**Visit note: edge trimming plane for inlay and instrument makers**

The customer sells hand tools to luthiers, box makers and inlay workers. They want a small plane for one hand that trims and chamfers edges. It must also bring loose strips of banding and binding, lying on a bench, down to one set thickness and then stop cutting. With that function out of the way it must work as an ordinary plane.

- Volume: 1,500 a year. This is a premium tool, and finish and feel sell it.
- Size, with the thickness stop out of action: at most 120 long, 65 wide and 50 mm high. Mass: at most 250 g.
- Strips: up to 24 mm wide in one pass, finished anywhere from 1 to 20 mm thick. Strips from one setting should agree within 0.1 mm.
- Hand loads: 80 N forward push. The thickness setting must hold when the user leans on the tool with 100 N.
- Cutting depth: from edge withdrawn to 0.4 mm, adjustable by feel in 0.02 mm changes. An edge honed 0.08 mm out of true across its width must be correctable.
- The opening ahead of the edge must close to 0.5 mm or less for a 0.05 mm shaving, and open to 3 mm at any depth.
- After 5 mm of honing, the blade must still take a 0.1 mm shaving.
- All settings and blade changes are done by finger, with no loose parts.
- Use: dry workshop, hardwood dust, damp hands. Only wood and bench touch it.

The maker is a small precision engineering firm with CNC machining, grinding and a fitting bench. Its regular suppliers cover castings, forgings, mouldings, sheet work, springs, heat treatment, plating, painting, anodising and standard hardware.

The designer's answer:

**What the hand and the strip ask for**

1. **Loads.** The push is 80 N and the lean is 100 N. I estimate screw tension as torque / (0.2 × diameter) and use a friction coefficient of 0.15. Fingers can place a small knob to about a fifth of a turn, so 0.02 mm changes allow at most 0.1 mm of depth per turn.

**A blade that lies almost flat**

2. **Bed at 12°, bevel up.** A feed screw along the bed changes the depth by pitch × sin(bed angle). With a fine M4 x 0.35 thread, a 45° bed gives 0.25 mm a turn, which is too coarse. At 12° it gives 0.35 × sin 12° = 0.073 mm. A 10° bed would let the screw's slot break through the sole. With a 30° bevel the cutting angle is 42°.

3. **Blade.** It is O1 tool steel, 26.8 x 2.5 x 60.5 mm, hardened to 60–62 HRC and ground. That covers a 24 mm strip and leaves 0.3 mm a side between cheeks 27.4 mm apart.

**Holding the blade with finger torque**

4. **A lever cap instead of a direct screw.** With 0.4 Nm on an M8 screw the tension is 250 N. Pressed straight on the blade, that holds only 250 × 0.15 = 38 N against the 80 N push. So the screw lifts the tail of a cap that rocks on a pin. The screw leans 30°, so its pad presses with 250 / cos 30° = 290 N, 26 mm behind the pivot. The nose bears about 5.7 mm ahead of it, so it presses with 290 × 26 / 5.7 ≈ 1,300 N. Friction on the bed is then about 1,590 × 0.15 = 240 N.

5. **Pivot.** A 3 mm hardened dowel carries this load in both cheeks. Shear is 1,590 / (2 × 7.07) = 112 MPa. Bending may approach 600 MPa, an estimate still to be tested, so a soft pin is ruled out.

6. **Pad.** It swivels on the screw's ball, lies flat although the screw leans, and keeps the turning screw from walking the blade sideways. Its rim is staked over the ball, so nothing drops off.

**Feeding and squaring the edge**

7. **Captive yoke.** The feed screw turns in a swivel nut and carries a yoke between a flange and a collar. The yoke's pin drives the blade both ways. Seven turns forward put the edge 0.51 mm below the sole, and five back put it 0.36 mm inside.

8. **Two drive holes instead of a long stroke.** The stroke is 4.2 mm and the holes are 3.8 mm apart. Adding 3.8 mm to the stroke instead would push the channel out through the heel or the screw slot through the sole. Shared between both ends, it would leave walls under 0.5 mm.

9. **Squaring.** With the edge flush, pushing the knob sideways turns the swivel by 5° and the blade by 1.1°. That tilts the edge by 26.8 × sin 1.1° × sin 12° = 0.11 mm. The blade narrows to 25.2 mm at the tail to make room for this.

**An opening that closes and a strip stop held by friction**

10. **Sliding toe.** A fixed mouth cannot serve both fine and coarse cuts. A plate in the sole slides 5.1 mm and is clamped through the deck by the front knob. With the edge flush, the opening runs from 0.4 to 5.5 mm.

11. **Two slotted skids.** Fixed runners would give one thickness per pair, and four jacking screws would have to be matched each time. Slotted skids are set together: stand the sole on two equal blocks, drop the skids to the bench and tighten. The finished thickness is the block less the cutting depth. The slots allow 23 mm of drop. But the blocks are loose parts, which the brief rules out.

12. **Skid grip.** Each M4 thumbscrew at 0.3 Nm gives 375 N. Counting only the body's face, each screw holds 375 × 0.15 = 56 N. The worst lean is on the front knob, 31 mm ahead of the middle, with the screws at 37 mm either way. The two front screws then carry 68 / 74 = 92% of the 100 N, or 46 N each. On one skid alone, a single front screw would carry all 92 N, more than it holds by this count.

**Making 1,500 a year**

- **Body, toe, skids, cap:** 6061-T6 milled from bar and anodised. Die casting would need tooling and draft, and its alloys take colour anodising poorly. Milling asks for round inside corners.
- **Sole:** body and toe are lapped together, then numbered as a pair. The toe's seat is masked from anodising.
- **Blade:** laser cut, drilled, hardened, then ground, with the bevel last.
- **Cap screw, front knob, swivel, collar:** turned C360 brass. The yoke is milled from C360 and its pin turned. The pad is C260, which can be staked.
- **Adjuster and thumbscrews:** turned 303 stainless, passivated, with rolled knurls.
- **Bought:** 3 x 32 dowel, M4 washers, and an M3 x 8 set screw with a nylon tip.

**Assembly**

1. Put the numbered toe into its body and screw the front knob to it through the slot.
2. Slide the yoke onto the adjuster. Run up the collar with thread locker until the end play is gone, then run on the swivel.
3. Drop this set into the bed. Turn in the set screw until the knob drags lightly.
4. Lay the blade over the drive pin.
5. Run the cap screw through the cap and stake the pad on.
6. Place the cap and press in the dowel, with a shim backing the near cheek.
7. Fit skids, washers and thumbscrews. Set the edge, take a test shaving and withdraw the blade.

**Check against the brief**

| Target | Verdict |
|---|---|
| 120 x 65 x 50 mm | Met: about 109 long with the adjuster right back, 59 wide, 41 high clamped (45 with the cap screw backed off) |
| 250 g | Met: 220 g |
| Thickness stop out of the way | Met: the skids rise (4.6 − 4) / 2 = 0.3 mm above the sole |
| 24 mm strip | Met if centred: the 26.8 mm edge spares 1.4 mm a side. Missed beyond that, as the skids let the strip stray (33 − 24) / 2 = 4.5 mm |
| 1 to 20 mm thick | Met: 0 to 23 mm of drop |
| Strips within 0.1 mm | To be tested |
| 100 N lean | Met by calculation with both skids on the bench: 46 N on a front screw that holds 56 N. Missed from about 4 mm off the centre line: the skids' middles are 39 mm apart, so one front screw reaches 92 × (19.5 + 4.3) / 39 = 56 N, up to 92 N on one skid alone. Together with the 80 N push: to be tested |
| 80 N push | Met by calculation: 240 N at the blade; at the front knob, 2 × 625 × 0.15 = 188 N at 0.5 Nm |
| 0.02 mm changes | Met going forward with the clamp eased: about a quarter turn. Any shift on retightening: to be tested |
| Withdrawn to 0.4 mm | Met: 0.36 inside to 0.51 below |
| 0.08 mm out of true | Met: 0.11 mm either way with the edge flush, 0.09 mm at a 0.4 mm cut, where the pin is nearer the swivel |
| Opening 0.5 and 3 mm | Met: 0.2 mm at a 0.05 cut; at full depth 3.7 mm in the sole's plane and 3.1 mm to the edge itself |
| 5 mm honed away | Met: 0.26 mm of depth remains |
| By finger, no loose parts | Met for the blade: the screw backs off 5.7 mm, and the blade lifts off its 2.1 mm pin. Missed for the thickness, which is set with two loose blocks |
| Dust and damp hands | To be tested; the O1 blade must be kept oiled |
| Premium cost | Not costed |

**Trade-offs I accept**

- With the toe right back, an edge set deeper than about 0.1 mm touches it.
- Reversing the feed costs play: 0.05 mm by design, or 0.14 turn, and perhaps a quarter turn with tolerances.

**Before release**

Only friction holds the skids, and there is no scale. They need a stepless positive stop with a scale, set by finger without blocks, that keeps both level and equal, which the model below still lacks; then size, mass and the 100 N lean on one skid, with and without the 80 N push, must be checked again.

The skids stand 33 mm apart, wider than the edge, so for now the user must keep the strip centred. They need a guide that holds it within 1.1 mm of the middle (1.4 less the blade's 0.3 mm of room at each cheek), also not in the model yet.

The bed's lip is 3.5 × tan 12° = 0.74 mm thick, and the sole under the screw slot is about 0.7 mm. The cap screw must only be finger tight. Even then the nose presses close behind the lip with about 1,300 N: the stress and the sag of the sole there must be worked out, and the lip thickened if either is too high.

design.py (build123d, millimetres) builds the pieces and their assembly, and ends with product, the parts list, where each made piece names the folder of its shop programs. Its other words: bodies: what moves as one, the first standing still; joins: how the copies of a body hold; joints: a tree, each at 0 in the pose drawn; after: joints that move first; holds_by: the pair that keeps a setting, or hand, or load; lifted: off the floor for this move; stops: copies that meet at the end of a range; loops: pins that close a linkage; order: each copy with the way it comes from, and how far; show: about six seconds of the product at work; set: formed after fitting; along: threaded on before the wire is fixed; digs: goes into the ground; carries: the load of its use; yearly: how many are made in a year; spec: the ratings, loads, sizes and flows of such a product; turn: leaves its place by turning.

FILE: design.py
from math import cos, radians, sin, sqrt, tan

from build123d import *


BREAK, FINE_BREAK = 0.3, 0.2  # chamfers on handled edges and on small turned ones
M4, M4_PITCH, M4_LEAD_IN = 4, 0.7, 0.5
M8, M8_PITCH, M8_LEAD_IN = 8, 1.25, 0.9

# Body: origin in the middle of the sole, nose toward +x
BODY_L, BODY_W, INNER_W, DECK_H = 92, 33, 27.4, 10
PEAK_H, PEAK_R, CHEEK_SLOPE, CHEEK_FOOT_X, CHEEK_FOOT_R, CHEEK_CHAMFER = 22, 4, 25, 21, 12, 1.5
BED_ANGLE, EDGE_X, THROAT_X, THROAT_R = 12, 9.5, 19, 3.2
LIP_X, LIP_R = 6, 2.2  # rear of the mouth
PIVOT_Z, PIVOT_D, PIVOT_L, PIVOT_SINK = 12.2, 3, 32, 4  # DIN 6325 hardened dowel, m6
PIVOT_TIGHT, PIVOT_FREE = 2.98, 3.05  # reamed in the cheeks and in the cap
THUMB_X, THUMB_Z = 37, 5.5
SIDE_TAP, SIDE_DRILL = 7.4, 8.5  # depths of the M4 holes

# Sliding toe, with the mouth wide open. Run right back it leaves 0.4 to a flush edge, and 0.2 at a cut of 0.05
TOE_X, KNOB_X, KNOB_SLOT_W, MOUTH_TRAVEL = 15, 31, 5.5, 5.1
TOE_T, TOE_END, TOE_R, TOE_RAMP, TOE_PLAY, TOE_END_GAP = 2.5, 41.5, 4, 1.5, 0.1, 0.5
BOSS_D, BOSS_TOP, BOSS_GAP, BOSS_FLOOR, BOSS_TAP = 8, 8, 0.2, 0.8, 1.9

# Skid
SKID_L, SKID_H, SKID_T, SKID_R, SKID_OUTER_LEAN, SKID_INNER_LEAN = 98.5, 36.5, 6, 2.5, 10, 16.5
NOTCH_X, NOTCH_Z, NOTCH_R, VALLEY_Z, VALLEY_R = 26.5, 15, 1.6, 8.7, 12
SLOT_W, SKID_DROP = 4.6, 23

# Blade and adjuster: lengths run back from the cutting edge, depths down from the bed
BLADE_L, BLADE_W, BLADE_T, BEVEL = 60.5, 26.8, 2.5, 30
TAIL_W, TAIL_R, TAIL_CORNER = 25.2, 32, 1.5  # the blade narrows to its tail, so that it can be skewed between the cheeks
DRIVE_AT, DRIVE_PITCH, DRIVE_HOLE, DRIVE_PIN, PIN_SUNK = 47.6, 3.8, 3, 2.98, 0.4  # the pin ends under the blade's top, and passes under the pad
ADJUSTER_AT, ADJUSTER_D, ADJUSTER_H, ADJUSTER_DOME, ADJUSTER_FLUTES = 63.5, 8.5, 3.8, 1.4, 24
FEED_D, FEED_PITCH, FEED_DEPTH, FEED_ENGAGED = 4, 0.35, 3.5, 7  # M4 x 0.35 to DIN 13
ADVANCE, RETRACT, UNDER_BLADE = 7 * FEED_PITCH, 5 * FEED_PITCH, 0.4
COLLAR_D, COLLAR_T, FLANGE_T, JOURNAL_D = 6, 1.8, 1.2, 3.98  # the yoke lies between the adjuster's flange and a threaded collar
YOKE_L, YOKE_W, YOKE_H, YOKE_R, YOKE_PLAY = 4.6, 7.5, 6.5, 0.5, 0.01
CHANNEL_W, CHANNEL_DEPTH, CHANNEL_R, EXIT_W = 11, 7, 2.2, 8
SOCKET_D, SOCKET_DEPTH, SOCKET_PLAY, SWIVEL_WINDOW = 8, 6.2, 0.02, 3.8
THREAD_SLOT_W, THREAD_SLOT_DEPTH, THREAD_SLOT_AT = 5.5, 5.7, 30.3

# M3 x 8 set screw. It reaches into the swivel and keeps it in; its nylon tip presses the play out of thread and socket
SET_D, SET_PITCH, SET_L, SET_KEY, SET_SOCKET, SET_SUNK = 3, 0.5, 8, 1.5, 1.8, 6
NYLON_D, NYLON_OUT, NYLON_IN = 1.5, 0.75, 0.8

# Lever cap (origin on the pivot, nose toward +x), its screw and the pad
CAP_LEAN, CAP_T, CAP_TOP, CAP_NOSE, CAP_FACET, CAP_TAPER = 30, 6.5, 3, 4.6, 5.5, 10
CAP_TAIL_X, CAP_TAIL_R, CAP_SCREW_X = -16, 17, -21.6
CAP_BOSS_D, CAP_BOSS_H = 14, 2.5  # lengthens the thread under the cap
HEEL_X, HEEL_H = 6, 1  # carries the nose's land back to 8 behind the edge, well past the bevel
HEAD_D, HEAD_H, HEAD_DOME, HEAD_FLUTES, HEAD_OVER_BALL = 13.5, 5, 1.8, 36, 23.1
BALL_D, BALL_NECK, FLARE_OVER_BALL, THREAD_OVER_BALL, HEAD_NECK, HEAD_NECK_L = 5.9, 3.5, 2.8, 5, 6.2, 2.5
PAD_D, PAD_H, PAD_CHAMFER = 13.5, 5.5, 0.7  # the ball's centre is level with the pad's top
SEAT_D, SEAT_ANGLE, RIM_T, RIM_WRAP = 6, 118, 0.5, 21  # the seat's rim is staked over the ball, and lets the screw lean 33 degrees

# Front knob and thumbscrews
KNOB_D, KNOB_H, KNOB_RIM_H, KNOB_R, KNOB_CHAMFER, KNOB_DIAMONDS, DISH_D, DISH_DEPTH = 16, 15.5, 5.5, 1.2, 0.8, 45, 11.5, 0.5
FLANGE_D, FLANGE_H, FLANGE_CHAMFER = 12.5, 2, 0.5
WAIST_D, KNOB_STUD, STUD_NECK, STUD_NECK_L = 8, 7, 3, 1.5
THUMB_D, THUMB_H, THUMB_CHAMFER, THUMB_DIAMONDS, THUMB_PLAIN = 10, 6, 0.6, 24, 3
THUMB_STEP_D, THUMB_STEP_H = 8, 0.8
THUMB_L = 13
WASHER_D, WASHER_BORE, WASHER_T = 9, 4.3, 0.8  # ISO 7089 M4

# Knurls, rolled to DIN 82: diamond (RGE) and straight (RAA)
DIAMOND_L, DIAMOND_DEPTH, DIAMOND_VEE = 2, 0.3, 120
FLUTE_DEPTH = 0.4

# Frames and places that follow from the sizes
BED = Pos(EDGE_X, 0, 0) * Rot(0, BED_ANGLE, 0)
CAP = Pos(0, 0, PIVOT_Z) * Rot(0, BED_ANGLE + CAP_LEAN, 0)
BLADE_FACE = Plane(CAP.inverse() * BED * Pos(0, 0, BLADE_T))  # the blade's top, in the cap's frame
PIVOT_OVER_BLADE = -BLADE_FACE.origin.dot(BLADE_FACE.z_dir)
BALL_Z = (PAD_H - PIVOT_OVER_BLADE + CAP_SCREW_X * sin(radians(CAP_LEAN))) / cos(radians(CAP_LEAN))
BALL = CAP * Pos(CAP_SCREW_X, 0, BALL_Z)
PAD = Pos(BALL.position) * Rot(0, BED_ANGLE, 0) * Pos(0, 0, -PAD_H)
SEAT_Z = PAD_H - BALL_D / 2 / sin(radians(SEAT_ANGLE / 2))  # the point of the cone that the ball lies in
RIM_H = (SEAT_D + RIM_T) / 2 * sin(radians(RIM_WRAP))  # before staking
YOKE_AT = DRIVE_AT - YOKE_L / 2
COLLAR_AT = YOKE_AT - YOKE_PLAY - COLLAR_T
SWIVEL_D = SOCKET_D - SOCKET_PLAY
SWIVEL_AT = COLLAR_AT - ADVANCE - SWIVEL_D / 2  # forward, the collar meets the swivel
CHANNEL_AT, CHANNEL_END = COLLAR_AT - ADVANCE - BREAK, YOKE_AT + YOKE_L + FLANGE_T + RETRACT  # backward, the flange meets the channel's end
FEED_AXIS = BED * Pos(-SWIVEL_AT, 0, -FEED_DEPTH) * Rot(0, -90, 0)  # z runs from the swivel to the knob
SET_AXIS = FEED_AXIS * Rot(-90, 0, 0)  # z runs from the swivel out through the left side
DRIVE_HOLES = [(-DRIVE_AT, 0), (-DRIVE_AT - DRIVE_PITCH, 0)]
SKID_Y = BODY_W / 2 + SKID_T
CLAMPS = [Pos(x, side * SKID_Y, THUMB_Z) * Rot(-90 * side, 0, 0) for side in (-1, 1) for x in (-THUMB_X, THUMB_X)]  # z points out of the skid
UP, DOWN = (Align.CENTER, Align.CENTER, Align.MIN), (Align.CENTER, Align.CENTER, Align.MAX)


def opening(rear, front, width, rear_r, front_r):
    """A rectangle on the centre line, with its own corner radius at each end."""
    with BuildSketch() as outline:
        with Locations(((rear + front) / 2, 0)):
            Rectangle(front - rear, width)
        for end, radius in ((0, rear_r), (-1, front_r)):
            if radius:
                fillet(outline.vertices().group_by(Axis.X)[end], radius)
    return outline.sketch


def slot(rear, front, width):
    """A round-ended slot on the centre line, from end to end."""
    return Pos((rear + front) / 2, 0) * SlotOverall(front - rear, width)


def round_tailed(tail, radius, front, tail_width):
    """A strip that is square and as wide as the cutting edge at the front, and rounded at the tail."""
    corner = tail + radius - sqrt(radius**2 - tail_width**2 / 4)
    with BuildSketch() as outline:
        with BuildLine():
            sides = Polyline((corner, -tail_width / 2), (front, -BLADE_W / 2), (front, BLADE_W / 2), (corner, tail_width / 2))
            ThreePointArc(sides @ 1, (tail, 0), sides @ 0)
        make_face()
    return outline.sketch


THROAT = opening(LIP_X, THROAT_X, INNER_W, LIP_R, THROAT_R)
TOE_RECESS = opening(LIP_X, TOE_END + TOE_END_GAP, INNER_W, LIP_R, TOE_R)
TOE_OUTLINE = opening(TOE_X - KNOB_X, TOE_END - KNOB_X, INNER_W - TOE_PLAY, 0, TOE_R)
BOSS_POCKET = slot(KNOB_X - MOUTH_TRAVEL - BOSS_D / 2, KNOB_X + BOSS_D / 2, BOSS_D + 2 * BOSS_GAP)
KNOB_SLOT = slot(KNOB_X - MOUTH_TRAVEL - KNOB_SLOT_W / 2, KNOB_X + KNOB_SLOT_W / 2, KNOB_SLOT_W)
CHANNEL = opening(-CHANNEL_END, -CHANNEL_AT, CHANNEL_W, CHANNEL_R, CHANNEL_R)
EXIT = opening(-ADJUSTER_AT, -DRIVE_AT, EXIT_W, CHANNEL_R, CHANNEL_R)
THREAD_SLOT = slot(-DRIVE_AT, -THREAD_SLOT_AT, THREAD_SLOT_W)
YOKE_OUTLINE = RectangleRounded(YOKE_L, YOKE_W, YOKE_R)
CAP_OUTLINE = round_tailed(CAP_TAIL_X - CAP_TAIL_R, CAP_TAIL_R, CAP_NOSE + CAP_T, BLADE_W)


def cheek_outline():
    foot_z = PEAK_H - CHEEK_FOOT_X * tan(radians(CHEEK_SLOPE))
    half = [(BODY_L / 2 + 1, 0), (BODY_L / 2 + 1, DECK_H), (CHEEK_FOOT_X, foot_z)]
    with BuildSketch() as outline:
        Polygon(*half, (0, PEAK_H), *[(-x, z) for x, z in reversed(half)], align=None)
        fillet(outline.vertices().group_by(Axis.Y)[-2], CHEEK_FOOT_R)
        fillet(outline.vertices().sort_by(Axis.Y)[-1], PEAK_R)
    return outline.sketch


def sole_outline():
    with BuildSketch() as outline:
        Circle(BODY_L / 2)
        Rectangle(2 * BODY_L, BODY_W, mode=Mode.INTERSECT)
    return outline.sketch


def make_body():
    with BuildPart() as body:
        with BuildSketch(Plane.XZ):
            add(cheek_outline())
        extrude(amount=BODY_W / 2, both=True)
        chamfer(body.edges().filter_by(lambda e: e.center().Z > DECK_H and abs(e.center().Y) > INNER_W / 2), CHEEK_CHAMFER)
        extrude(sole_outline(), PEAK_H, mode=Mode.INTERSECT)
        # Deck and bed, between the cheeks
        with Locations((0, 0, DECK_H)):
            Box(2 * BODY_L, INNER_W, PEAK_H, align=UP, mode=Mode.SUBTRACT)
        with Locations(BED):
            Box(BLADE_L, INNER_W, PEAK_H, align=(Align.MAX, Align.CENTER, Align.MIN), mode=Mode.SUBTRACT)
        # Chamfer round nose and heel
        with BuildSketch(Plane.XZ):
            with Locations((BODY_L / 2, DECK_H)):
                Polygon((-BREAK - 1, 1), (1, -BREAK - 1), (1, 1), align=None)
        revolve(axis=Axis.Z, mode=Mode.SUBTRACT)
        # Mouth and knob slot
        extrude(THROAT, DECK_H, mode=Mode.SUBTRACT)
        extrude(KNOB_SLOT, DECK_H, mode=Mode.SUBTRACT)
        # The toe's guide, and the pocket whose ends stop its boss
        extrude(TOE_RECESS, TOE_T, mode=Mode.SUBTRACT)
        extrude(BOSS_POCKET, BOSS_TOP + BOSS_GAP, mode=Mode.SUBTRACT)
        # Room for yoke, adjuster and swivel
        extrude(BED * CHANNEL, -CHANNEL_DEPTH, mode=Mode.SUBTRACT)
        for room in (THREAD_SLOT, EXIT):
            extrude(BED * room, -THREAD_SLOT_DEPTH, mode=Mode.SUBTRACT)
        with Locations(BED * Pos(-SWIVEL_AT, 0, 0)):
            Cylinder(SOCKET_D / 2, SOCKET_DEPTH, align=DOWN, mode=Mode.SUBTRACT)
        # The set screw's hole, behind the left skid
        with Locations(SET_AXIS * Pos(0, 0, BODY_W / 2)):
            CounterBoreHole(SET_D / 2, (M4 - M4_PITCH) / 2, SET_SUNK, BODY_W / 2)
        # Pivot and thumbscrew holes in both sides
        with Locations(Plane.XZ.offset(BODY_W / 2), Plane.XZ.rotated((0, 0, 180)).offset(BODY_W / 2)):
            with Locations((0, PIVOT_Z)):
                CounterSinkHole(PIVOT_TIGHT / 2, PIVOT_SINK / 2, BODY_W / 2, 90)
            with Locations((-THUMB_X, THUMB_Z), (THUMB_X, THUMB_Z)):
                Cylinder(M4 / 2, SIDE_TAP, align=DOWN, mode=Mode.SUBTRACT)
                Cylinder((M4 - M4_PITCH) / 2, SIDE_DRILL, align=DOWN, mode=Mode.SUBTRACT)
    return body.part


def make_toe():
    with BuildPart() as toe:
        extrude(TOE_OUTLINE, TOE_T)
        chamfer(toe.edges().group_by(Axis.Z)[-1].sort_by(Axis.X)[0], TOE_RAMP)
        Cylinder(BOSS_D / 2, BOSS_TOP, align=UP)
        with Locations((0, 0, BOSS_TOP)):
            Hole(M4 / 2, BOSS_TOP - BOSS_TAP)
            Hole((M4 - M4_PITCH) / 2, BOSS_TOP - BOSS_FLOOR)
    return toe.part


def skid_outline():
    """The runner and its two uprights. The slots let it rise a little past the sole, and drop a little past SKID_DROP."""
    top_outer = SKID_L / 2 - SKID_H * tan(radians(SKID_OUTER_LEAN))
    top_inner = NOTCH_X + (SKID_H - NOTCH_Z) * tan(radians(SKID_INNER_LEAN))
    half = [(SKID_L / 2, 0), (top_outer, SKID_H), (top_inner, SKID_H), (NOTCH_X, NOTCH_Z)]
    with BuildSketch() as outline:
        Polygon(*half, (0, VALLEY_Z), *[(-x, z) for x, z in reversed(half)], align=None)
        for height, radius in ((0, SKID_R), (SKID_H, SKID_R), (NOTCH_Z, NOTCH_R), (VALLEY_Z, VALLEY_R)):
            fillet(outline.vertices().filter_by(lambda v: abs(v.Y - height) < 0.001), radius)
        with Locations([(x, THUMB_Z + SKID_DROP / 2) for x in (-THUMB_X, THUMB_X)]):
            SlotCenterToCenter(SKID_DROP, SLOT_W, rotation=90, mode=Mode.SUBTRACT)
    return outline.sketch


def make_skid():
    with BuildPart() as skid:
        extrude(skid_outline(), SKID_T)
        chamfer(skid.edges().group_by(Axis.Z)[0] + skid.edges().group_by(Axis.Z)[-1], BREAK)
    return skid.part


def blade_outline(edge_stock=0):
    with BuildSketch() as outline:
        add(round_tailed(-BLADE_L, TAIL_R, edge_stock, TAIL_W))
        fillet(outline.vertices().group_by(Axis.X)[0], TAIL_CORNER)
    return outline.sketch


def make_blade():
    with BuildPart() as blade:
        extrude(blade_outline(), BLADE_T)
        split(bisect_by=Plane.XY.rotated((0, BEVEL, 0)), keep=Keep.BOTTOM)
        with Locations(DRIVE_HOLES):
            Hole(DRIVE_HOLE / 2)
    return blade.part


def make_lever_cap():
    with BuildPart() as cap:
        extrude(Pos(0, 0, CAP_TOP) * CAP_OUTLINE, CAP_T, dir=(0, 0, -1))
        # 45 degree facets: round the tail, across the nose, and along each side, where they run out at the nose
        with BuildSketch(Plane.YZ.offset(CAP_TAIL_X)):
            with Locations((CAP_TAIL_R, CAP_TOP)):
                Polygon((-CAP_FACET - 1, 1), (1, -CAP_FACET - 1), (1, 1), align=None)
        revolve(axis=Axis((CAP_TAIL_X, 0, 0), (0, 0, 1)), revolution_arc=180, mode=Mode.SUBTRACT)
        split(bisect_by=Plane((CAP_NOSE, 0, CAP_TOP), z_dir=(1, 0, 1)), keep=Keep.BOTTOM)
        for side in (-1, 1):
            outward = (-sin(radians(CAP_TAPER)), side * cos(radians(CAP_TAPER)), 1)
            split(bisect_by=Plane((CAP_NOSE, side * BLADE_W / 2, CAP_TOP), z_dir=outward), keep=Keep.BOTTOM)
        # The heel, and the land that presses on the blade
        with Locations((HEEL_X, 0, CAP_TOP - CAP_T)):
            Box(CAP_NOSE + CAP_T - HEEL_X, BLADE_W, HEEL_H, align=(Align.MIN, Align.CENTER, Align.MAX))
        split(bisect_by=BLADE_FACE, keep=Keep.TOP)
        Cylinder(PIVOT_FREE / 2, BODY_W, rotation=(90, 0, 0), mode=Mode.SUBTRACT)
        with Locations((CAP_SCREW_X, 0, CAP_TOP - CAP_T)):
            Cylinder(CAP_BOSS_D / 2, CAP_BOSS_H, align=DOWN)
        with Locations((CAP_SCREW_X, 0, CAP_TOP)):
            CounterSinkHole(M8 / 2, M8 / 2 + BREAK, CAP_T + CAP_BOSS_H, 90)
    return cap.part


def make_pad(staked=True):
    inner, outer = SEAT_D / 2, SEAT_D / 2 + RIM_T
    with BuildPart() as pad:
        Cylinder(PAD_D / 2, PAD_H, align=UP)
        chamfer(pad.edges().sort_by(Axis.Z)[-1], PAD_CHAMFER)
        chamfer(pad.edges().sort_by(Axis.Z)[0], BREAK)
        # Drilled seat
        with BuildSketch(Plane.XZ):
            Polygon((0, SEAT_Z), (inner, SEAT_Z + inner / tan(radians(SEAT_ANGLE / 2))), (inner, PAD_H), (0, PAD_H), align=None)
        revolve(axis=Axis.Z, mode=Mode.SUBTRACT)
        # Its rim stands straight until it is closed over the ball
        with BuildSketch(Plane.XZ):
            with BuildLine():
                walls = [CenterArc((0, PAD_H), r, 0, RIM_WRAP) if staked else Line((r, PAD_H), (r, PAD_H + RIM_H)) for r in (inner, outer)]
                for end in (0, 1):
                    Line(walls[0] @ end, walls[1] @ end)
            make_face()
        revolve(axis=Axis.Z)
    return pad.part


def half_section(lengths):
    """The face of a turned piece, from its lengths as (radius, z) points; (radius, z, R) ends an arc of radius R."""
    points = [point for length in lengths.values() for point in length]
    with BuildSketch(Plane.XZ) as section:
        with BuildLine():
            for a, b in zip(points, points[1:] + points[:1]):
                if len(b) == 3:
                    RadiusArc(a[:2], b[:2], -b[2])
                else:
                    Line(a[:2], b)
        make_face()
    return section.sketch


def dome(diameter, height):
    """Radius of the sphere that gives a head this crown."""
    return (diameter**2 / 4 + height**2) / (2 * height)


def flutes(diameter, count, low, high):
    """The 90 degree grooves of a straight knurl."""
    with BuildPart() as grooves:
        with BuildSketch(Plane.XY.offset(low)), PolarLocations(diameter / 2, count):
            RegularPolygon(FLUTE_DEPTH, 4)
        extrude(amount=high - low)
    return grooves.solids()


def diamond_grooves(diameter, count, low, high, hand):
    """One hand of a diamond knurl: V grooves on a steep helix."""
    lead, root, crest = count * DIAMOND_L, diameter / 2 - DIAMOND_DEPTH, diameter / 2 + 0.1
    spread = 360 * (crest - root) * tan(radians(DIAMOND_VEE / 2)) / lead
    vee = Face(Wire.make_polygon([Vector(r, 0, low).rotate(Axis.Z, a) for r, a in ((root, 0), (crest, -spread), (crest, spread))]))
    groove = Solid.extrude_linear_with_rotation(vee, (0, 0, low), (0, 0, high - low), hand * 360 * (high - low) / lead)
    return [groove.rotate(Axis.Z, 360 * n / count) for n in range(count)]


RELIEF_Z, HEAD_RIM = HEAD_OVER_BALL - HEAD_NECK_L, HEAD_OVER_BALL + HEAD_H
CAP_SCREW = {
    "ball": [(0, -BALL_D / 2), (BALL_D / 2, 0, BALL_D / 2)],
    "neck": [(BALL_NECK / 2, sqrt(BALL_D**2 - BALL_NECK**2) / 2, BALL_D / 2), (BALL_NECK / 2, FLARE_OVER_BALL)],
    "thread": [(M8 / 2 - M8_LEAD_IN, THREAD_OVER_BALL), (M8 / 2, THREAD_OVER_BALL + M8_LEAD_IN)],
    "relief": [(M8 / 2, RELIEF_Z - M8_LEAD_IN), (HEAD_NECK / 2, RELIEF_Z), (HEAD_NECK / 2, HEAD_OVER_BALL)],
    "head": [(HEAD_D / 2 - BREAK, HEAD_OVER_BALL), (HEAD_D / 2, HEAD_OVER_BALL + BREAK), (HEAD_D / 2, HEAD_RIM)],
    "dome": [(0, HEAD_RIM + HEAD_DOME, dome(HEAD_D, HEAD_DOME))],
}


def make_cap_screw():
    with BuildPart() as screw:
        revolve(half_section(CAP_SCREW).face(), Axis.Z)
        add(flutes(HEAD_D, HEAD_FLUTES, HEAD_OVER_BALL, HEAD_RIM + HEAD_DOME), mode=Mode.SUBTRACT)
    return screw.part


TIP_Z, YOKE_Z, WHEEL_Z = SWIVEL_D / 2 - FEED_ENGAGED, YOKE_AT - SWIVEL_AT, ADJUSTER_AT - SWIVEL_AT
THREAD_END, FLANGE_Z, SHANK_Z, WHEEL_RIM = YOKE_Z + FINE_BREAK, YOKE_Z + YOKE_L, YOKE_Z + YOKE_L + FLANGE_T, WHEEL_Z + ADJUSTER_H
ADJUSTER = {
    "tip": [(0, TIP_Z), (FEED_D / 2 - BREAK, TIP_Z), (FEED_D / 2, TIP_Z + BREAK)],
    "journal": [(FEED_D / 2, THREAD_END), (JOURNAL_D / 2, THREAD_END + FINE_BREAK), (JOURNAL_D / 2, FLANGE_Z)],
    "flange": [(COLLAR_D / 2, FLANGE_Z), (COLLAR_D / 2, SHANK_Z), (FEED_D / 2, SHANK_Z)],
    "head": [(FEED_D / 2, WHEEL_Z), (ADJUSTER_D / 2 - BREAK, WHEEL_Z), (ADJUSTER_D / 2, WHEEL_Z + BREAK), (ADJUSTER_D / 2, WHEEL_RIM)],
    "dome": [(0, WHEEL_RIM + ADJUSTER_DOME, dome(ADJUSTER_D, ADJUSTER_DOME))],
}

def make_adjuster():
    with BuildPart() as screw:
        revolve(half_section(ADJUSTER).face(), Axis.Z)
        add(flutes(ADJUSTER_D, ADJUSTER_FLUTES, WHEEL_Z, WHEEL_RIM + ADJUSTER_DOME), mode=Mode.SUBTRACT)
    return screw.part


RIM_Z = KNOB_H - KNOB_RIM_H

FRONT_KNOB = {
    "tip": [(0, -KNOB_STUD), (M4 / 2 - M4_LEAD_IN, -KNOB_STUD), (M4 / 2, M4_LEAD_IN - KNOB_STUD)],
    "relief": [(M4 / 2, -STUD_NECK_L), (STUD_NECK / 2, -STUD_NECK_L), (STUD_NECK / 2, 0)],
    "flange foot": [(FLANGE_D / 2 - BREAK, 0), (FLANGE_D / 2, BREAK)],
    "flange top": [(FLANGE_D / 2, FLANGE_H - FLANGE_CHAMFER), (FLANGE_D / 2 - FLANGE_CHAMFER, FLANGE_H)],
    "waist": [(WAIST_D / 2, FLANGE_H), (WAIST_D / 2, RIM_Z)],
    "rim foot": [(KNOB_D / 2 - KNOB_CHAMFER, RIM_Z), (KNOB_D / 2, RIM_Z + KNOB_CHAMFER)],
    "rim top": [(KNOB_D / 2, KNOB_H - KNOB_R), (KNOB_D / 2 - KNOB_R, KNOB_H, KNOB_R)],
    "dish": [(DISH_D / 2 + DISH_DEPTH, KNOB_H), (DISH_D / 2, KNOB_H - DISH_DEPTH), (0, KNOB_H - DISH_DEPTH)],
}


def make_front_knob():
    with BuildPart() as knob:
        revolve(half_section(FRONT_KNOB).face(), Axis.Z)
        for hand in (1, -1):
            add(diamond_grooves(KNOB_D, KNOB_DIAMONDS, RIM_Z, KNOB_H, hand), mode=Mode.SUBTRACT)
    return knob.part


THUMBSCREW = {
    "tip": [(0, -THUMB_L), (M4 / 2 - M4_LEAD_IN, -THUMB_L), (M4 / 2, M4_LEAD_IN - THUMB_L)],
    "step": [(M4 / 2, 0), (THUMB_STEP_D / 2, 0), (THUMB_STEP_D / 2, THUMB_STEP_H)],
    "shoulder": [(THUMB_D / 2 - THUMB_CHAMFER, THUMB_STEP_H), (THUMB_D / 2, THUMB_STEP_H + THUMB_CHAMFER)],
    "crown": [(THUMB_D / 2, THUMB_H - THUMB_CHAMFER), (THUMB_D / 2 - THUMB_CHAMFER, THUMB_H), (0, THUMB_H)],
}


def make_thumbscrew():
    with BuildPart() as screw:
        revolve(half_section(THUMBSCREW).face(), Axis.Z)
        for hand in (1, -1):
            add(diamond_grooves(THUMB_D, THUMB_DIAMONDS, THUMB_STEP_H, THUMB_H, hand), mode=Mode.SUBTRACT)
    return screw.part


def make_yoke():  # the adjuster turns in its bore
    with BuildPart() as yoke:
        extrude(Pos(0, 0, -UNDER_BLADE) * YOKE_OUTLINE, -YOKE_H)
        with Locations((0, 0, -UNDER_BLADE)):
            Cylinder(DRIVE_PIN / 2, UNDER_BLADE + BLADE_T - PIN_SUNK, align=UP)
        chamfer(yoke.edges().sort_by(Axis.Z)[-1], FINE_BREAK)
        with Locations([Pos(end * YOKE_L / 2, 0, -FEED_DEPTH) * Rot(0, end * 90, 0) for end in (-1, 1)]):
            CounterSinkHole(FEED_D / 2, FEED_D / 2 + BREAK, YOKE_L, 90)
    return yoke.part


def make_collar():  # run up to the yoke until the end play is gone, and fixed there with thread locker
    with BuildPart() as collar:
        Cylinder(COLLAR_D / 2, COLLAR_T, align=UP)
        chamfer(collar.edges().sort_by(Axis.Z)[-1], FINE_BREAK)
        Hole(FEED_D / 2)
    return collar.part


def make_swivel():  # the adjuster's nut
    with BuildPart() as swivel:
        with Locations((0, 0, -UNDER_BLADE)):
            Cylinder(SWIVEL_D / 2, SOCKET_DEPTH - UNDER_BLADE, align=DOWN)
        chamfer(swivel.edges().filter_by(GeomType.CIRCLE), FINE_BREAK)
        with Locations(Plane.YZ * Pos(0, -FEED_DEPTH)):
            Hole(FEED_D / 2)
        # The window that the set screw reaches through
        with Locations((0, 0, -FEED_DEPTH)):
            Cylinder(SWIVEL_WINDOW / 2, SWIVEL_D, rotation=(-90, 0, 0), align=UP, mode=Mode.SUBTRACT)
    return swivel.part


def make_set_screw():
    with BuildPart() as screw:
        with Locations((0, 0, NYLON_OUT)):
            Cylinder(SET_D / 2, SET_L - NYLON_OUT, align=UP)
            chamfer(screw.edges().filter_by(GeomType.CIRCLE), BREAK)
            Cylinder(NYLON_D / 2, NYLON_IN, align=UP, mode=Mode.SUBTRACT)
        with BuildSketch(Plane.XY.offset(SET_L)):
            RegularPolygon(SET_KEY / 2, 6, major_radius=False)
        extrude(amount=-SET_SOCKET, mode=Mode.SUBTRACT)
    return screw.part


def make_set_screw_tip():
    with BuildPart() as tip:
        Cylinder(NYLON_D / 2, NYLON_OUT + NYLON_IN, align=UP)
    return tip.part


def make_pivot_pin():
    with BuildPart() as pin:
        Cylinder(PIVOT_D / 2, PIVOT_L, align=UP)
        chamfer(pin.edges().filter_by(GeomType.CIRCLE), BREAK)
    return pin.part


def make_washer():
    with BuildPart() as washer:
        Cylinder(WASHER_D / 2, WASHER_T, align=UP)
        Hole(WASHER_BORE / 2)
    return washer.part


if __name__ == "__main__":
    skid, washer, thumbscrew = make_skid(), make_washer(), make_thumbscrew()
    assembly = Compound(children=[
        Location() * make_body(),  # Body-1
        Pos(KNOB_X, 0, 0) * make_toe(),  # Toe-1
        Pos(KNOB_X, 0, DECK_H) * make_front_knob(),  # Front knob-1
        BED * make_blade(),  # Blade-1
        BED * Pos(-DRIVE_AT, 0, 0) * make_yoke(),  # Yoke-1
        BED * Pos(-SWIVEL_AT, 0, 0) * make_swivel(),  # Swivel-1
        FEED_AXIS * make_adjuster(),  # Adjuster-1
        FEED_AXIS * Pos(0, 0, COLLAR_AT - SWIVEL_AT) * make_collar(),  # Collar-1
        SET_AXIS * Pos(0, 0, FEED_D / 2) * make_set_screw(),  # Set screw-1
        SET_AXIS * Pos(0, 0, FEED_D / 2) * make_set_screw_tip(),  # Set screw tip-1
        CAP * make_lever_cap(),  # Lever cap-1
        Pos(0, PIVOT_L / 2, PIVOT_Z) * Rot(90, 0, 0) * make_pivot_pin(),  # Pivot pin-1
        BALL * make_cap_screw(),  # Cap screw-1
        PAD * make_pad(),  # Pad-1
        *[Pos(0, y, 0) * Rot(90, 0, 0) * skid for y in (-BODY_W / 2, SKID_Y)],  # Skid
        *[place * washer for place in CLAMPS],  # Washer
        *[place * Pos(0, 0, WASHER_T) * thumbscrew for place in CLAMPS],  # Thumbscrew
    ])

ALUMINIUM, BRASS, STAKING_BRASS, STAINLESS = "aluminium 6061-T6", "brass C360", "brass C260", "stainless steel 303"
SET_SCREW = f"set screw with nylon tip M{SET_D} x {SET_L}, socket {SET_KEY}"
TOOL_STEEL = "tool steel O1"
ALONG_BED, OFF_BED, CAP_AXIS = Plane(BED).x_dir, Plane(BED).z_dir, Plane(CAP).z_dir
EASED, CAP_ROCK = 90, 9.6  # degrees: a screw loosened, and how far the cap falls with its screw run right back
PAD_LIFT = CAP_TOP - CAP_T - CAP_BOSS_H - BALL_Z - (PAD_D / 2 - PAD_CHAMFER) * sin(radians(CAP_LEAN))  # until the pad meets the cap
BACKED_OFF = 360 * PAD_LIFT / M8_PITCH
SKEW = 5  # degrees of the swivel, until the blade has turned 1.1 degrees about its edge and meets a cheek
FEED_TURNS = [-360 * RETRACT / FEED_PITCH, 360 * ADVANCE / FEED_PITCH]
SKID_TRAVEL = [(M4 - SLOT_W) / 2, SKID_DROP + (SLOT_W - M4) / 2]
CAP_EASED = {"cap screw": EASED}
LOCKS = ["cap screw", "front knob", *[f"thumbscrew {n}" for n in (1, 2, 3, 4)]]


def thread(male, d, pitch, start, end):
    return {"male": male, "d": d, "pitch": pitch, "from": start, "to": end}


def hand_screw(name, on, place, pitch, engaged):
    """A screw that is drawn tight, and comes out once it has run back by its engaged length."""
    return {"name": name, "type": "screw", "on": on, "moves": name, "at": place.position, "axis": Plane(place).z_dir, "pitch": pitch,
            "range": [0, 360 * (engaged / pitch + 1)], "comes_out": True}


product = {
    "name": "Mini block plane with thickness skids",
    "yearly": 1500,
    "pieces": {
        "Body": {"folder": "body", "material": ALUMINIUM, "finish": "#c81e2d anodised",
                 "threads": [thread(False, M4, M4_PITCH, (x, side * BODY_W / 2, THUMB_Z), (x, side * (BODY_W / 2 - SIDE_TAP), THUMB_Z)) for side in (-1, 1) for x in (-THUMB_X, THUMB_X)]
                 + [thread(False, SET_D, SET_PITCH, *[(SET_AXIS * Pos(0, 0, z)).position for z in (BODY_W / 2 - SET_SUNK, SOCKET_D / 2)])]},
        # The toe is clamped into its body and the two are lapped as one sole; they stay a pair from then on
        "Toe": {"folder": "toe", "material": ALUMINIUM, "finish": "#2b2b2e anodised", "threads": [thread(False, M4, M4_PITCH, (0, 0, BOSS_TOP), (0, 0, BOSS_TAP))]},
        "Skid": {"folder": "skid", "material": ALUMINIUM, "finish": "#2b2b2e anodised"},
        "Lever cap": {"folder": "lever_cap", "material": ALUMINIUM, "finish": "#d9a558 anodised",
                      "threads": [thread(False, M8, M8_PITCH, (CAP_SCREW_X, 0, CAP_TOP), (CAP_SCREW_X, 0, CAP_TOP - CAP_T - CAP_BOSS_H))]},
        "Blade": {"folder": "blade", "material": TOOL_STEEL, "finish": "steel"},
        "Cap screw": {"folder": "cap_screw", "material": BRASS, "finish": "brass", "threads": [thread(True, M8, M8_PITCH, (0, 0, THREAD_OVER_BALL), (0, 0, RELIEF_Z))]},
        "Pad": {"folder": "pad", "material": STAKING_BRASS, "finish": "brass", "set": True},
        "Front knob": {"folder": "front_knob", "material": BRASS, "finish": "brass", "threads": [thread(True, M4, M4_PITCH, (0, 0, -KNOB_STUD), (0, 0, -STUD_NECK_L))]},
        "Yoke": {"folder": "yoke", "material": BRASS, "finish": "brass"},
        "Collar": {"folder": "collar", "material": BRASS, "finish": "brass", "threads": [thread(False, FEED_D, FEED_PITCH, (0, 0, 0), (0, 0, COLLAR_T))]},
        "Swivel": {"folder": "swivel", "material": BRASS, "finish": "brass",
                   "threads": [thread(False, FEED_D, FEED_PITCH, (-SWIVEL_D / 2, 0, -FEED_DEPTH), (SWIVEL_D / 2, 0, -FEED_DEPTH))]},
        "Adjuster": {"folder": "adjuster", "material": STAINLESS, "finish": "stainless steel", "threads": [thread(True, FEED_D, FEED_PITCH, (0, 0, TIP_Z), (0, 0, THREAD_END))]},
        "Thumbscrew": {"folder": "thumbscrew", "material": STAINLESS, "finish": "stainless steel", "threads": [thread(True, M4, M4_PITCH, (0, 0, -THUMB_L), (0, 0, -THUMB_PLAIN))]},
        "Pivot pin": {"bought": f"hardened dowel pin DIN 6325, {PIVOT_D} m6 x {PIVOT_L}", "material": "bearing steel 100Cr6", "finish": "steel", "grams": 1.8},
        "Set screw": {"bought": SET_SCREW, "material": "steel, 45H", "finish": "black steel", "grams": 0.28, "threads": [thread(True, SET_D, SET_PITCH, (0, 0, NYLON_OUT), (0, 0, SET_L))]},
        "Set screw tip": {"bought": SET_SCREW, "material": "pa66", "finish": "white nylon", "grams": 0.003},
        "Washer": {"bought": "ISO7089 M4", "finish": "stainless steel"},
    },
    "bodies": {
        "frame": ["Body-1", "Pivot pin-1", "Set screw-1", "Set screw tip-1"],
        "toe": ["Toe-1"], "front knob": ["Front knob-1"],
        "swivel": ["Swivel-1"], "adjuster": ["Adjuster-1", "Collar-1"], "yoke": ["Yoke-1"], "blade": ["Blade-1"],
        "cap": ["Lever cap-1"], "cap screw": ["Cap screw-1"], "pad": ["Pad-1"],
        "skid 1": ["Skid-1"], "skid 2": ["Skid-2"],
        **{f"thumbscrew {n}": [f"Thumbscrew-{n}", f"Washer-{n}"] for n in (1, 2, 3, 4)},
    },
    "joins": [["Pivot pin-1", "Body-1", "press"]],
    "joints": [
        {"name": "cap", "type": "hinge", "on": "frame", "moves": "cap", "at": CAP.position, "axis": [0, -1, 0], "range": [0, CAP_ROCK],
         "after": {"cap screw": BACKED_OFF}, "holds_by": ["Pad-1", "Blade-1"]},
        {"name": "cap screw", "type": "screw", "on": "cap", "moves": "cap screw", "at": BALL.position, "axis": CAP_AXIS, "pitch": M8_PITCH, "range": [0, BACKED_OFF]},
        {"name": "pad", "type": "turn-slide", "on": "cap", "moves": "pad", "at": BALL.position, "axis": CAP_AXIS, "about": [0, 1, 0],
         "range": {"slide": [0, PAD_LIFT], "turn": [0, 2 * CAP_LEAN]}, "after": {"cap screw": BACKED_OFF}, "holds_by": "hand"},
        # Both the pad and the cap's nose hold the blade
        {"name": "skew", "type": "hinge", "on": "frame", "moves": "swivel", "at": FEED_AXIS.position, "axis": OFF_BED, "range": [-SKEW, SKEW],
         "after": CAP_EASED, "holds_by": ["Pad-1", "Blade-1"]},
        {"name": "feed", "type": "screw", "on": "swivel", "moves": "adjuster", "at": FEED_AXIS.position, "axis": ALONG_BED, "pitch": FEED_PITCH,
         "range": FEED_TURNS, "after": CAP_EASED},
        # The adjuster's journal keeps the yoke in line with the swivel, and the blade keeps it from turning
        {"name": "depth", "type": "slide", "on": "swivel", "moves": "yoke", "at": FEED_AXIS.position, "axis": ALONG_BED, "range": [-RETRACT, ADVANCE], "after": CAP_EASED},
        {"name": "drive pin", "type": "hinge", "on": "yoke", "moves": "blade", "at": (BED * Pos(-DRIVE_AT, 0, BLADE_T / 2)).position, "axis": OFF_BED},
        {"name": "mouth", "type": "slide", "on": "frame", "moves": "toe", "at": [KNOB_X, 0, TOE_T], "axis": [-1, 0, 0], "range": [0, MOUTH_TRAVEL],
         "after": {"front knob": EASED}, "holds_by": ["Front knob-1", "Body-1"]},
        hand_screw("front knob", "toe", Pos(KNOB_X, 0, DECK_H), M4_PITCH, BOSS_TOP - DECK_H + KNOB_STUD),
        *[hand_screw(f"thumbscrew {n}", "frame", place, M4_PITCH, THUMB_L - SKID_T - WASHER_T) for n, place in enumerate(CLAMPS, 1)],
        # Both thumbscrews of a side hold its skid, and the slots' play lets it tilt a little
        *[{"name": f"skid {n}", "type": "slide", "on": "frame", "moves": f"skid {n}", "at": [0, y, THUMB_Z], "axis": [0, 0, -1], "range": SKID_TRAVEL, "lifted": True,
           "after": {f"thumbscrew {2 * n - 1}": EASED, f"thumbscrew {2 * n}": EASED}, "holds_by": [f"Washer-{2 * n}", f"Skid-{n}"]} for n, y in ((1, -BODY_W / 2), (2, BODY_W / 2))],
    ],
    "loops": [
        {"between": ["yoke", "adjuster"], "type": "slot", "at": (FEED_AXIS * Pos(0, 0, YOKE_Z + YOKE_L / 2)).position, "axis": ALONG_BED, "along": OFF_BED},
        {"between": ["frame", "blade"], "type": "slot", "at": BED.position, "axis": OFF_BED, "along": ALONG_BED},
        {"between": ["cap screw", "pad"], "type": "ball", "at": BALL.position},
    ],
    "stops": [
        {"joint": "feed", "at": FEED_TURNS[0], "between": ["Adjuster-1", "Body-1"]},
        {"joint": "feed", "at": FEED_TURNS[1], "between": ["Collar-1", "Swivel-1"]},
        *[{"joint": "skew", "at": end, "between": ["Blade-1", "Body-1"]} for end in (-SKEW, SKEW)],
        {"joint": "cap", "at": 0, "between": ["Lever cap-1", "Blade-1"]},
        {"joint": "cap", "at": CAP_ROCK, "between": ["Pad-1", "Blade-1"]},
        {"joint": "cap screw", "at": BACKED_OFF, "between": ["Pad-1", "Lever cap-1"]},
        *[{"joint": "mouth", "at": end, "between": ["Toe-1", "Body-1"]} for end in (0, MOUTH_TRAVEL)],
        *[{"joint": f"skid {n}", "at": end, "between": [f"Skid-{n}", f"Thumbscrew-{2 * n}"]} for n in (1, 2) for end in SKID_TRAVEL],
    ],
    "order": [
        {"put": ["Body-1"]},
        {"put": ["Toe-1"], "from": [0, 0, -1], "travel": 12},
        {"put": ["Front knob-1"], "from": [0, 0, 1], "travel": 20},
        {"group": "feed", "steps": [{"put": ["Adjuster-1"]}, *[{"put": [copy], "from": ALONG_BED, "travel": 20} for copy in ("Yoke-1", "Collar-1", "Swivel-1")]]},
        {"put": ["@feed"], "from": OFF_BED, "travel": 25},
        {"put": ["Set screw-1", "Set screw tip-1"], "from": [0, 1, 0], "travel": 16},
        {"put": ["Blade-1"], "from": OFF_BED, "travel": 25},
        # The ball passes the cap's thread; then the pad is staked on with a split punch
        {"group": "clamp", "steps": [{"put": ["Lever cap-1"]}, {"put": ["Cap screw-1"], "from": CAP_AXIS, "travel": 25}, {"put": ["Pad-1"], "from": -OFF_BED, "travel": 10}]},
        {"put": ["@clamp"], "from": OFF_BED, "travel": 30},
        {"put": ["Pivot pin-1"], "from": [0, -1, 0], "travel": 35},  # pressed with a shim between cheek and cap, which is then drawn out
        {"put": ["Skid-1"], "from": [0, -1, 0], "travel": 15},
        {"put": ["Skid-2"], "from": [0, 1, 0], "travel": 15},
        *[{"put": [f"{name}-{n}", f"{name}-{n + 1}"], "from": [0, side, 0], "travel": 16} for n, side in ((1, -1), (3, 1)) for name in ("Washer", "Thumbscrew")],
    ],
    "show": [
        {"move": dict.fromkeys(LOCKS, 2 * EASED), "seconds": 1},
        {"move": {"skid 1": 14, "skid 2": 14}, "seconds": 1.5},
        {"move": {"feed": 720}, "seconds": 1.3},
        {"move": {"mouth": 4.2}, "seconds": 1.2},
        {"move": dict.fromkeys(LOCKS, 0), "seconds": 1},
    ],
    "digs": ["Blade-1"],
    "carries": [{"on": ["Front knob-1", "Lever cap-1"], "newtons": 100}],
    "spec": {
        "size": [107, 59, 41], "grams": 220,
        "work": [{"drive": "feed", "by": "finger", "out": "depth", "travel": DRIVE_PITCH, "newtons": 30}],  # at least the step from one drive hole to the next
        "loads": [{"on": "Blade-1", "newtons": 80, "way": [-1, 0, 0], "at": [EDGE_X, 0, 0]},
                  {"on": "Front knob-1", "newtons": 50, "way": [1, 0, 0], "at": [KNOB_X, 0, DECK_H + RIM_Z]},
                  *[{"joint": name, "newton_metres": torque} for name, torque in (("cap screw", 0.4), ("feed", 0.2), ("front knob", 0.5), ("thumbscrew 1", 0.3))]],
    },
}
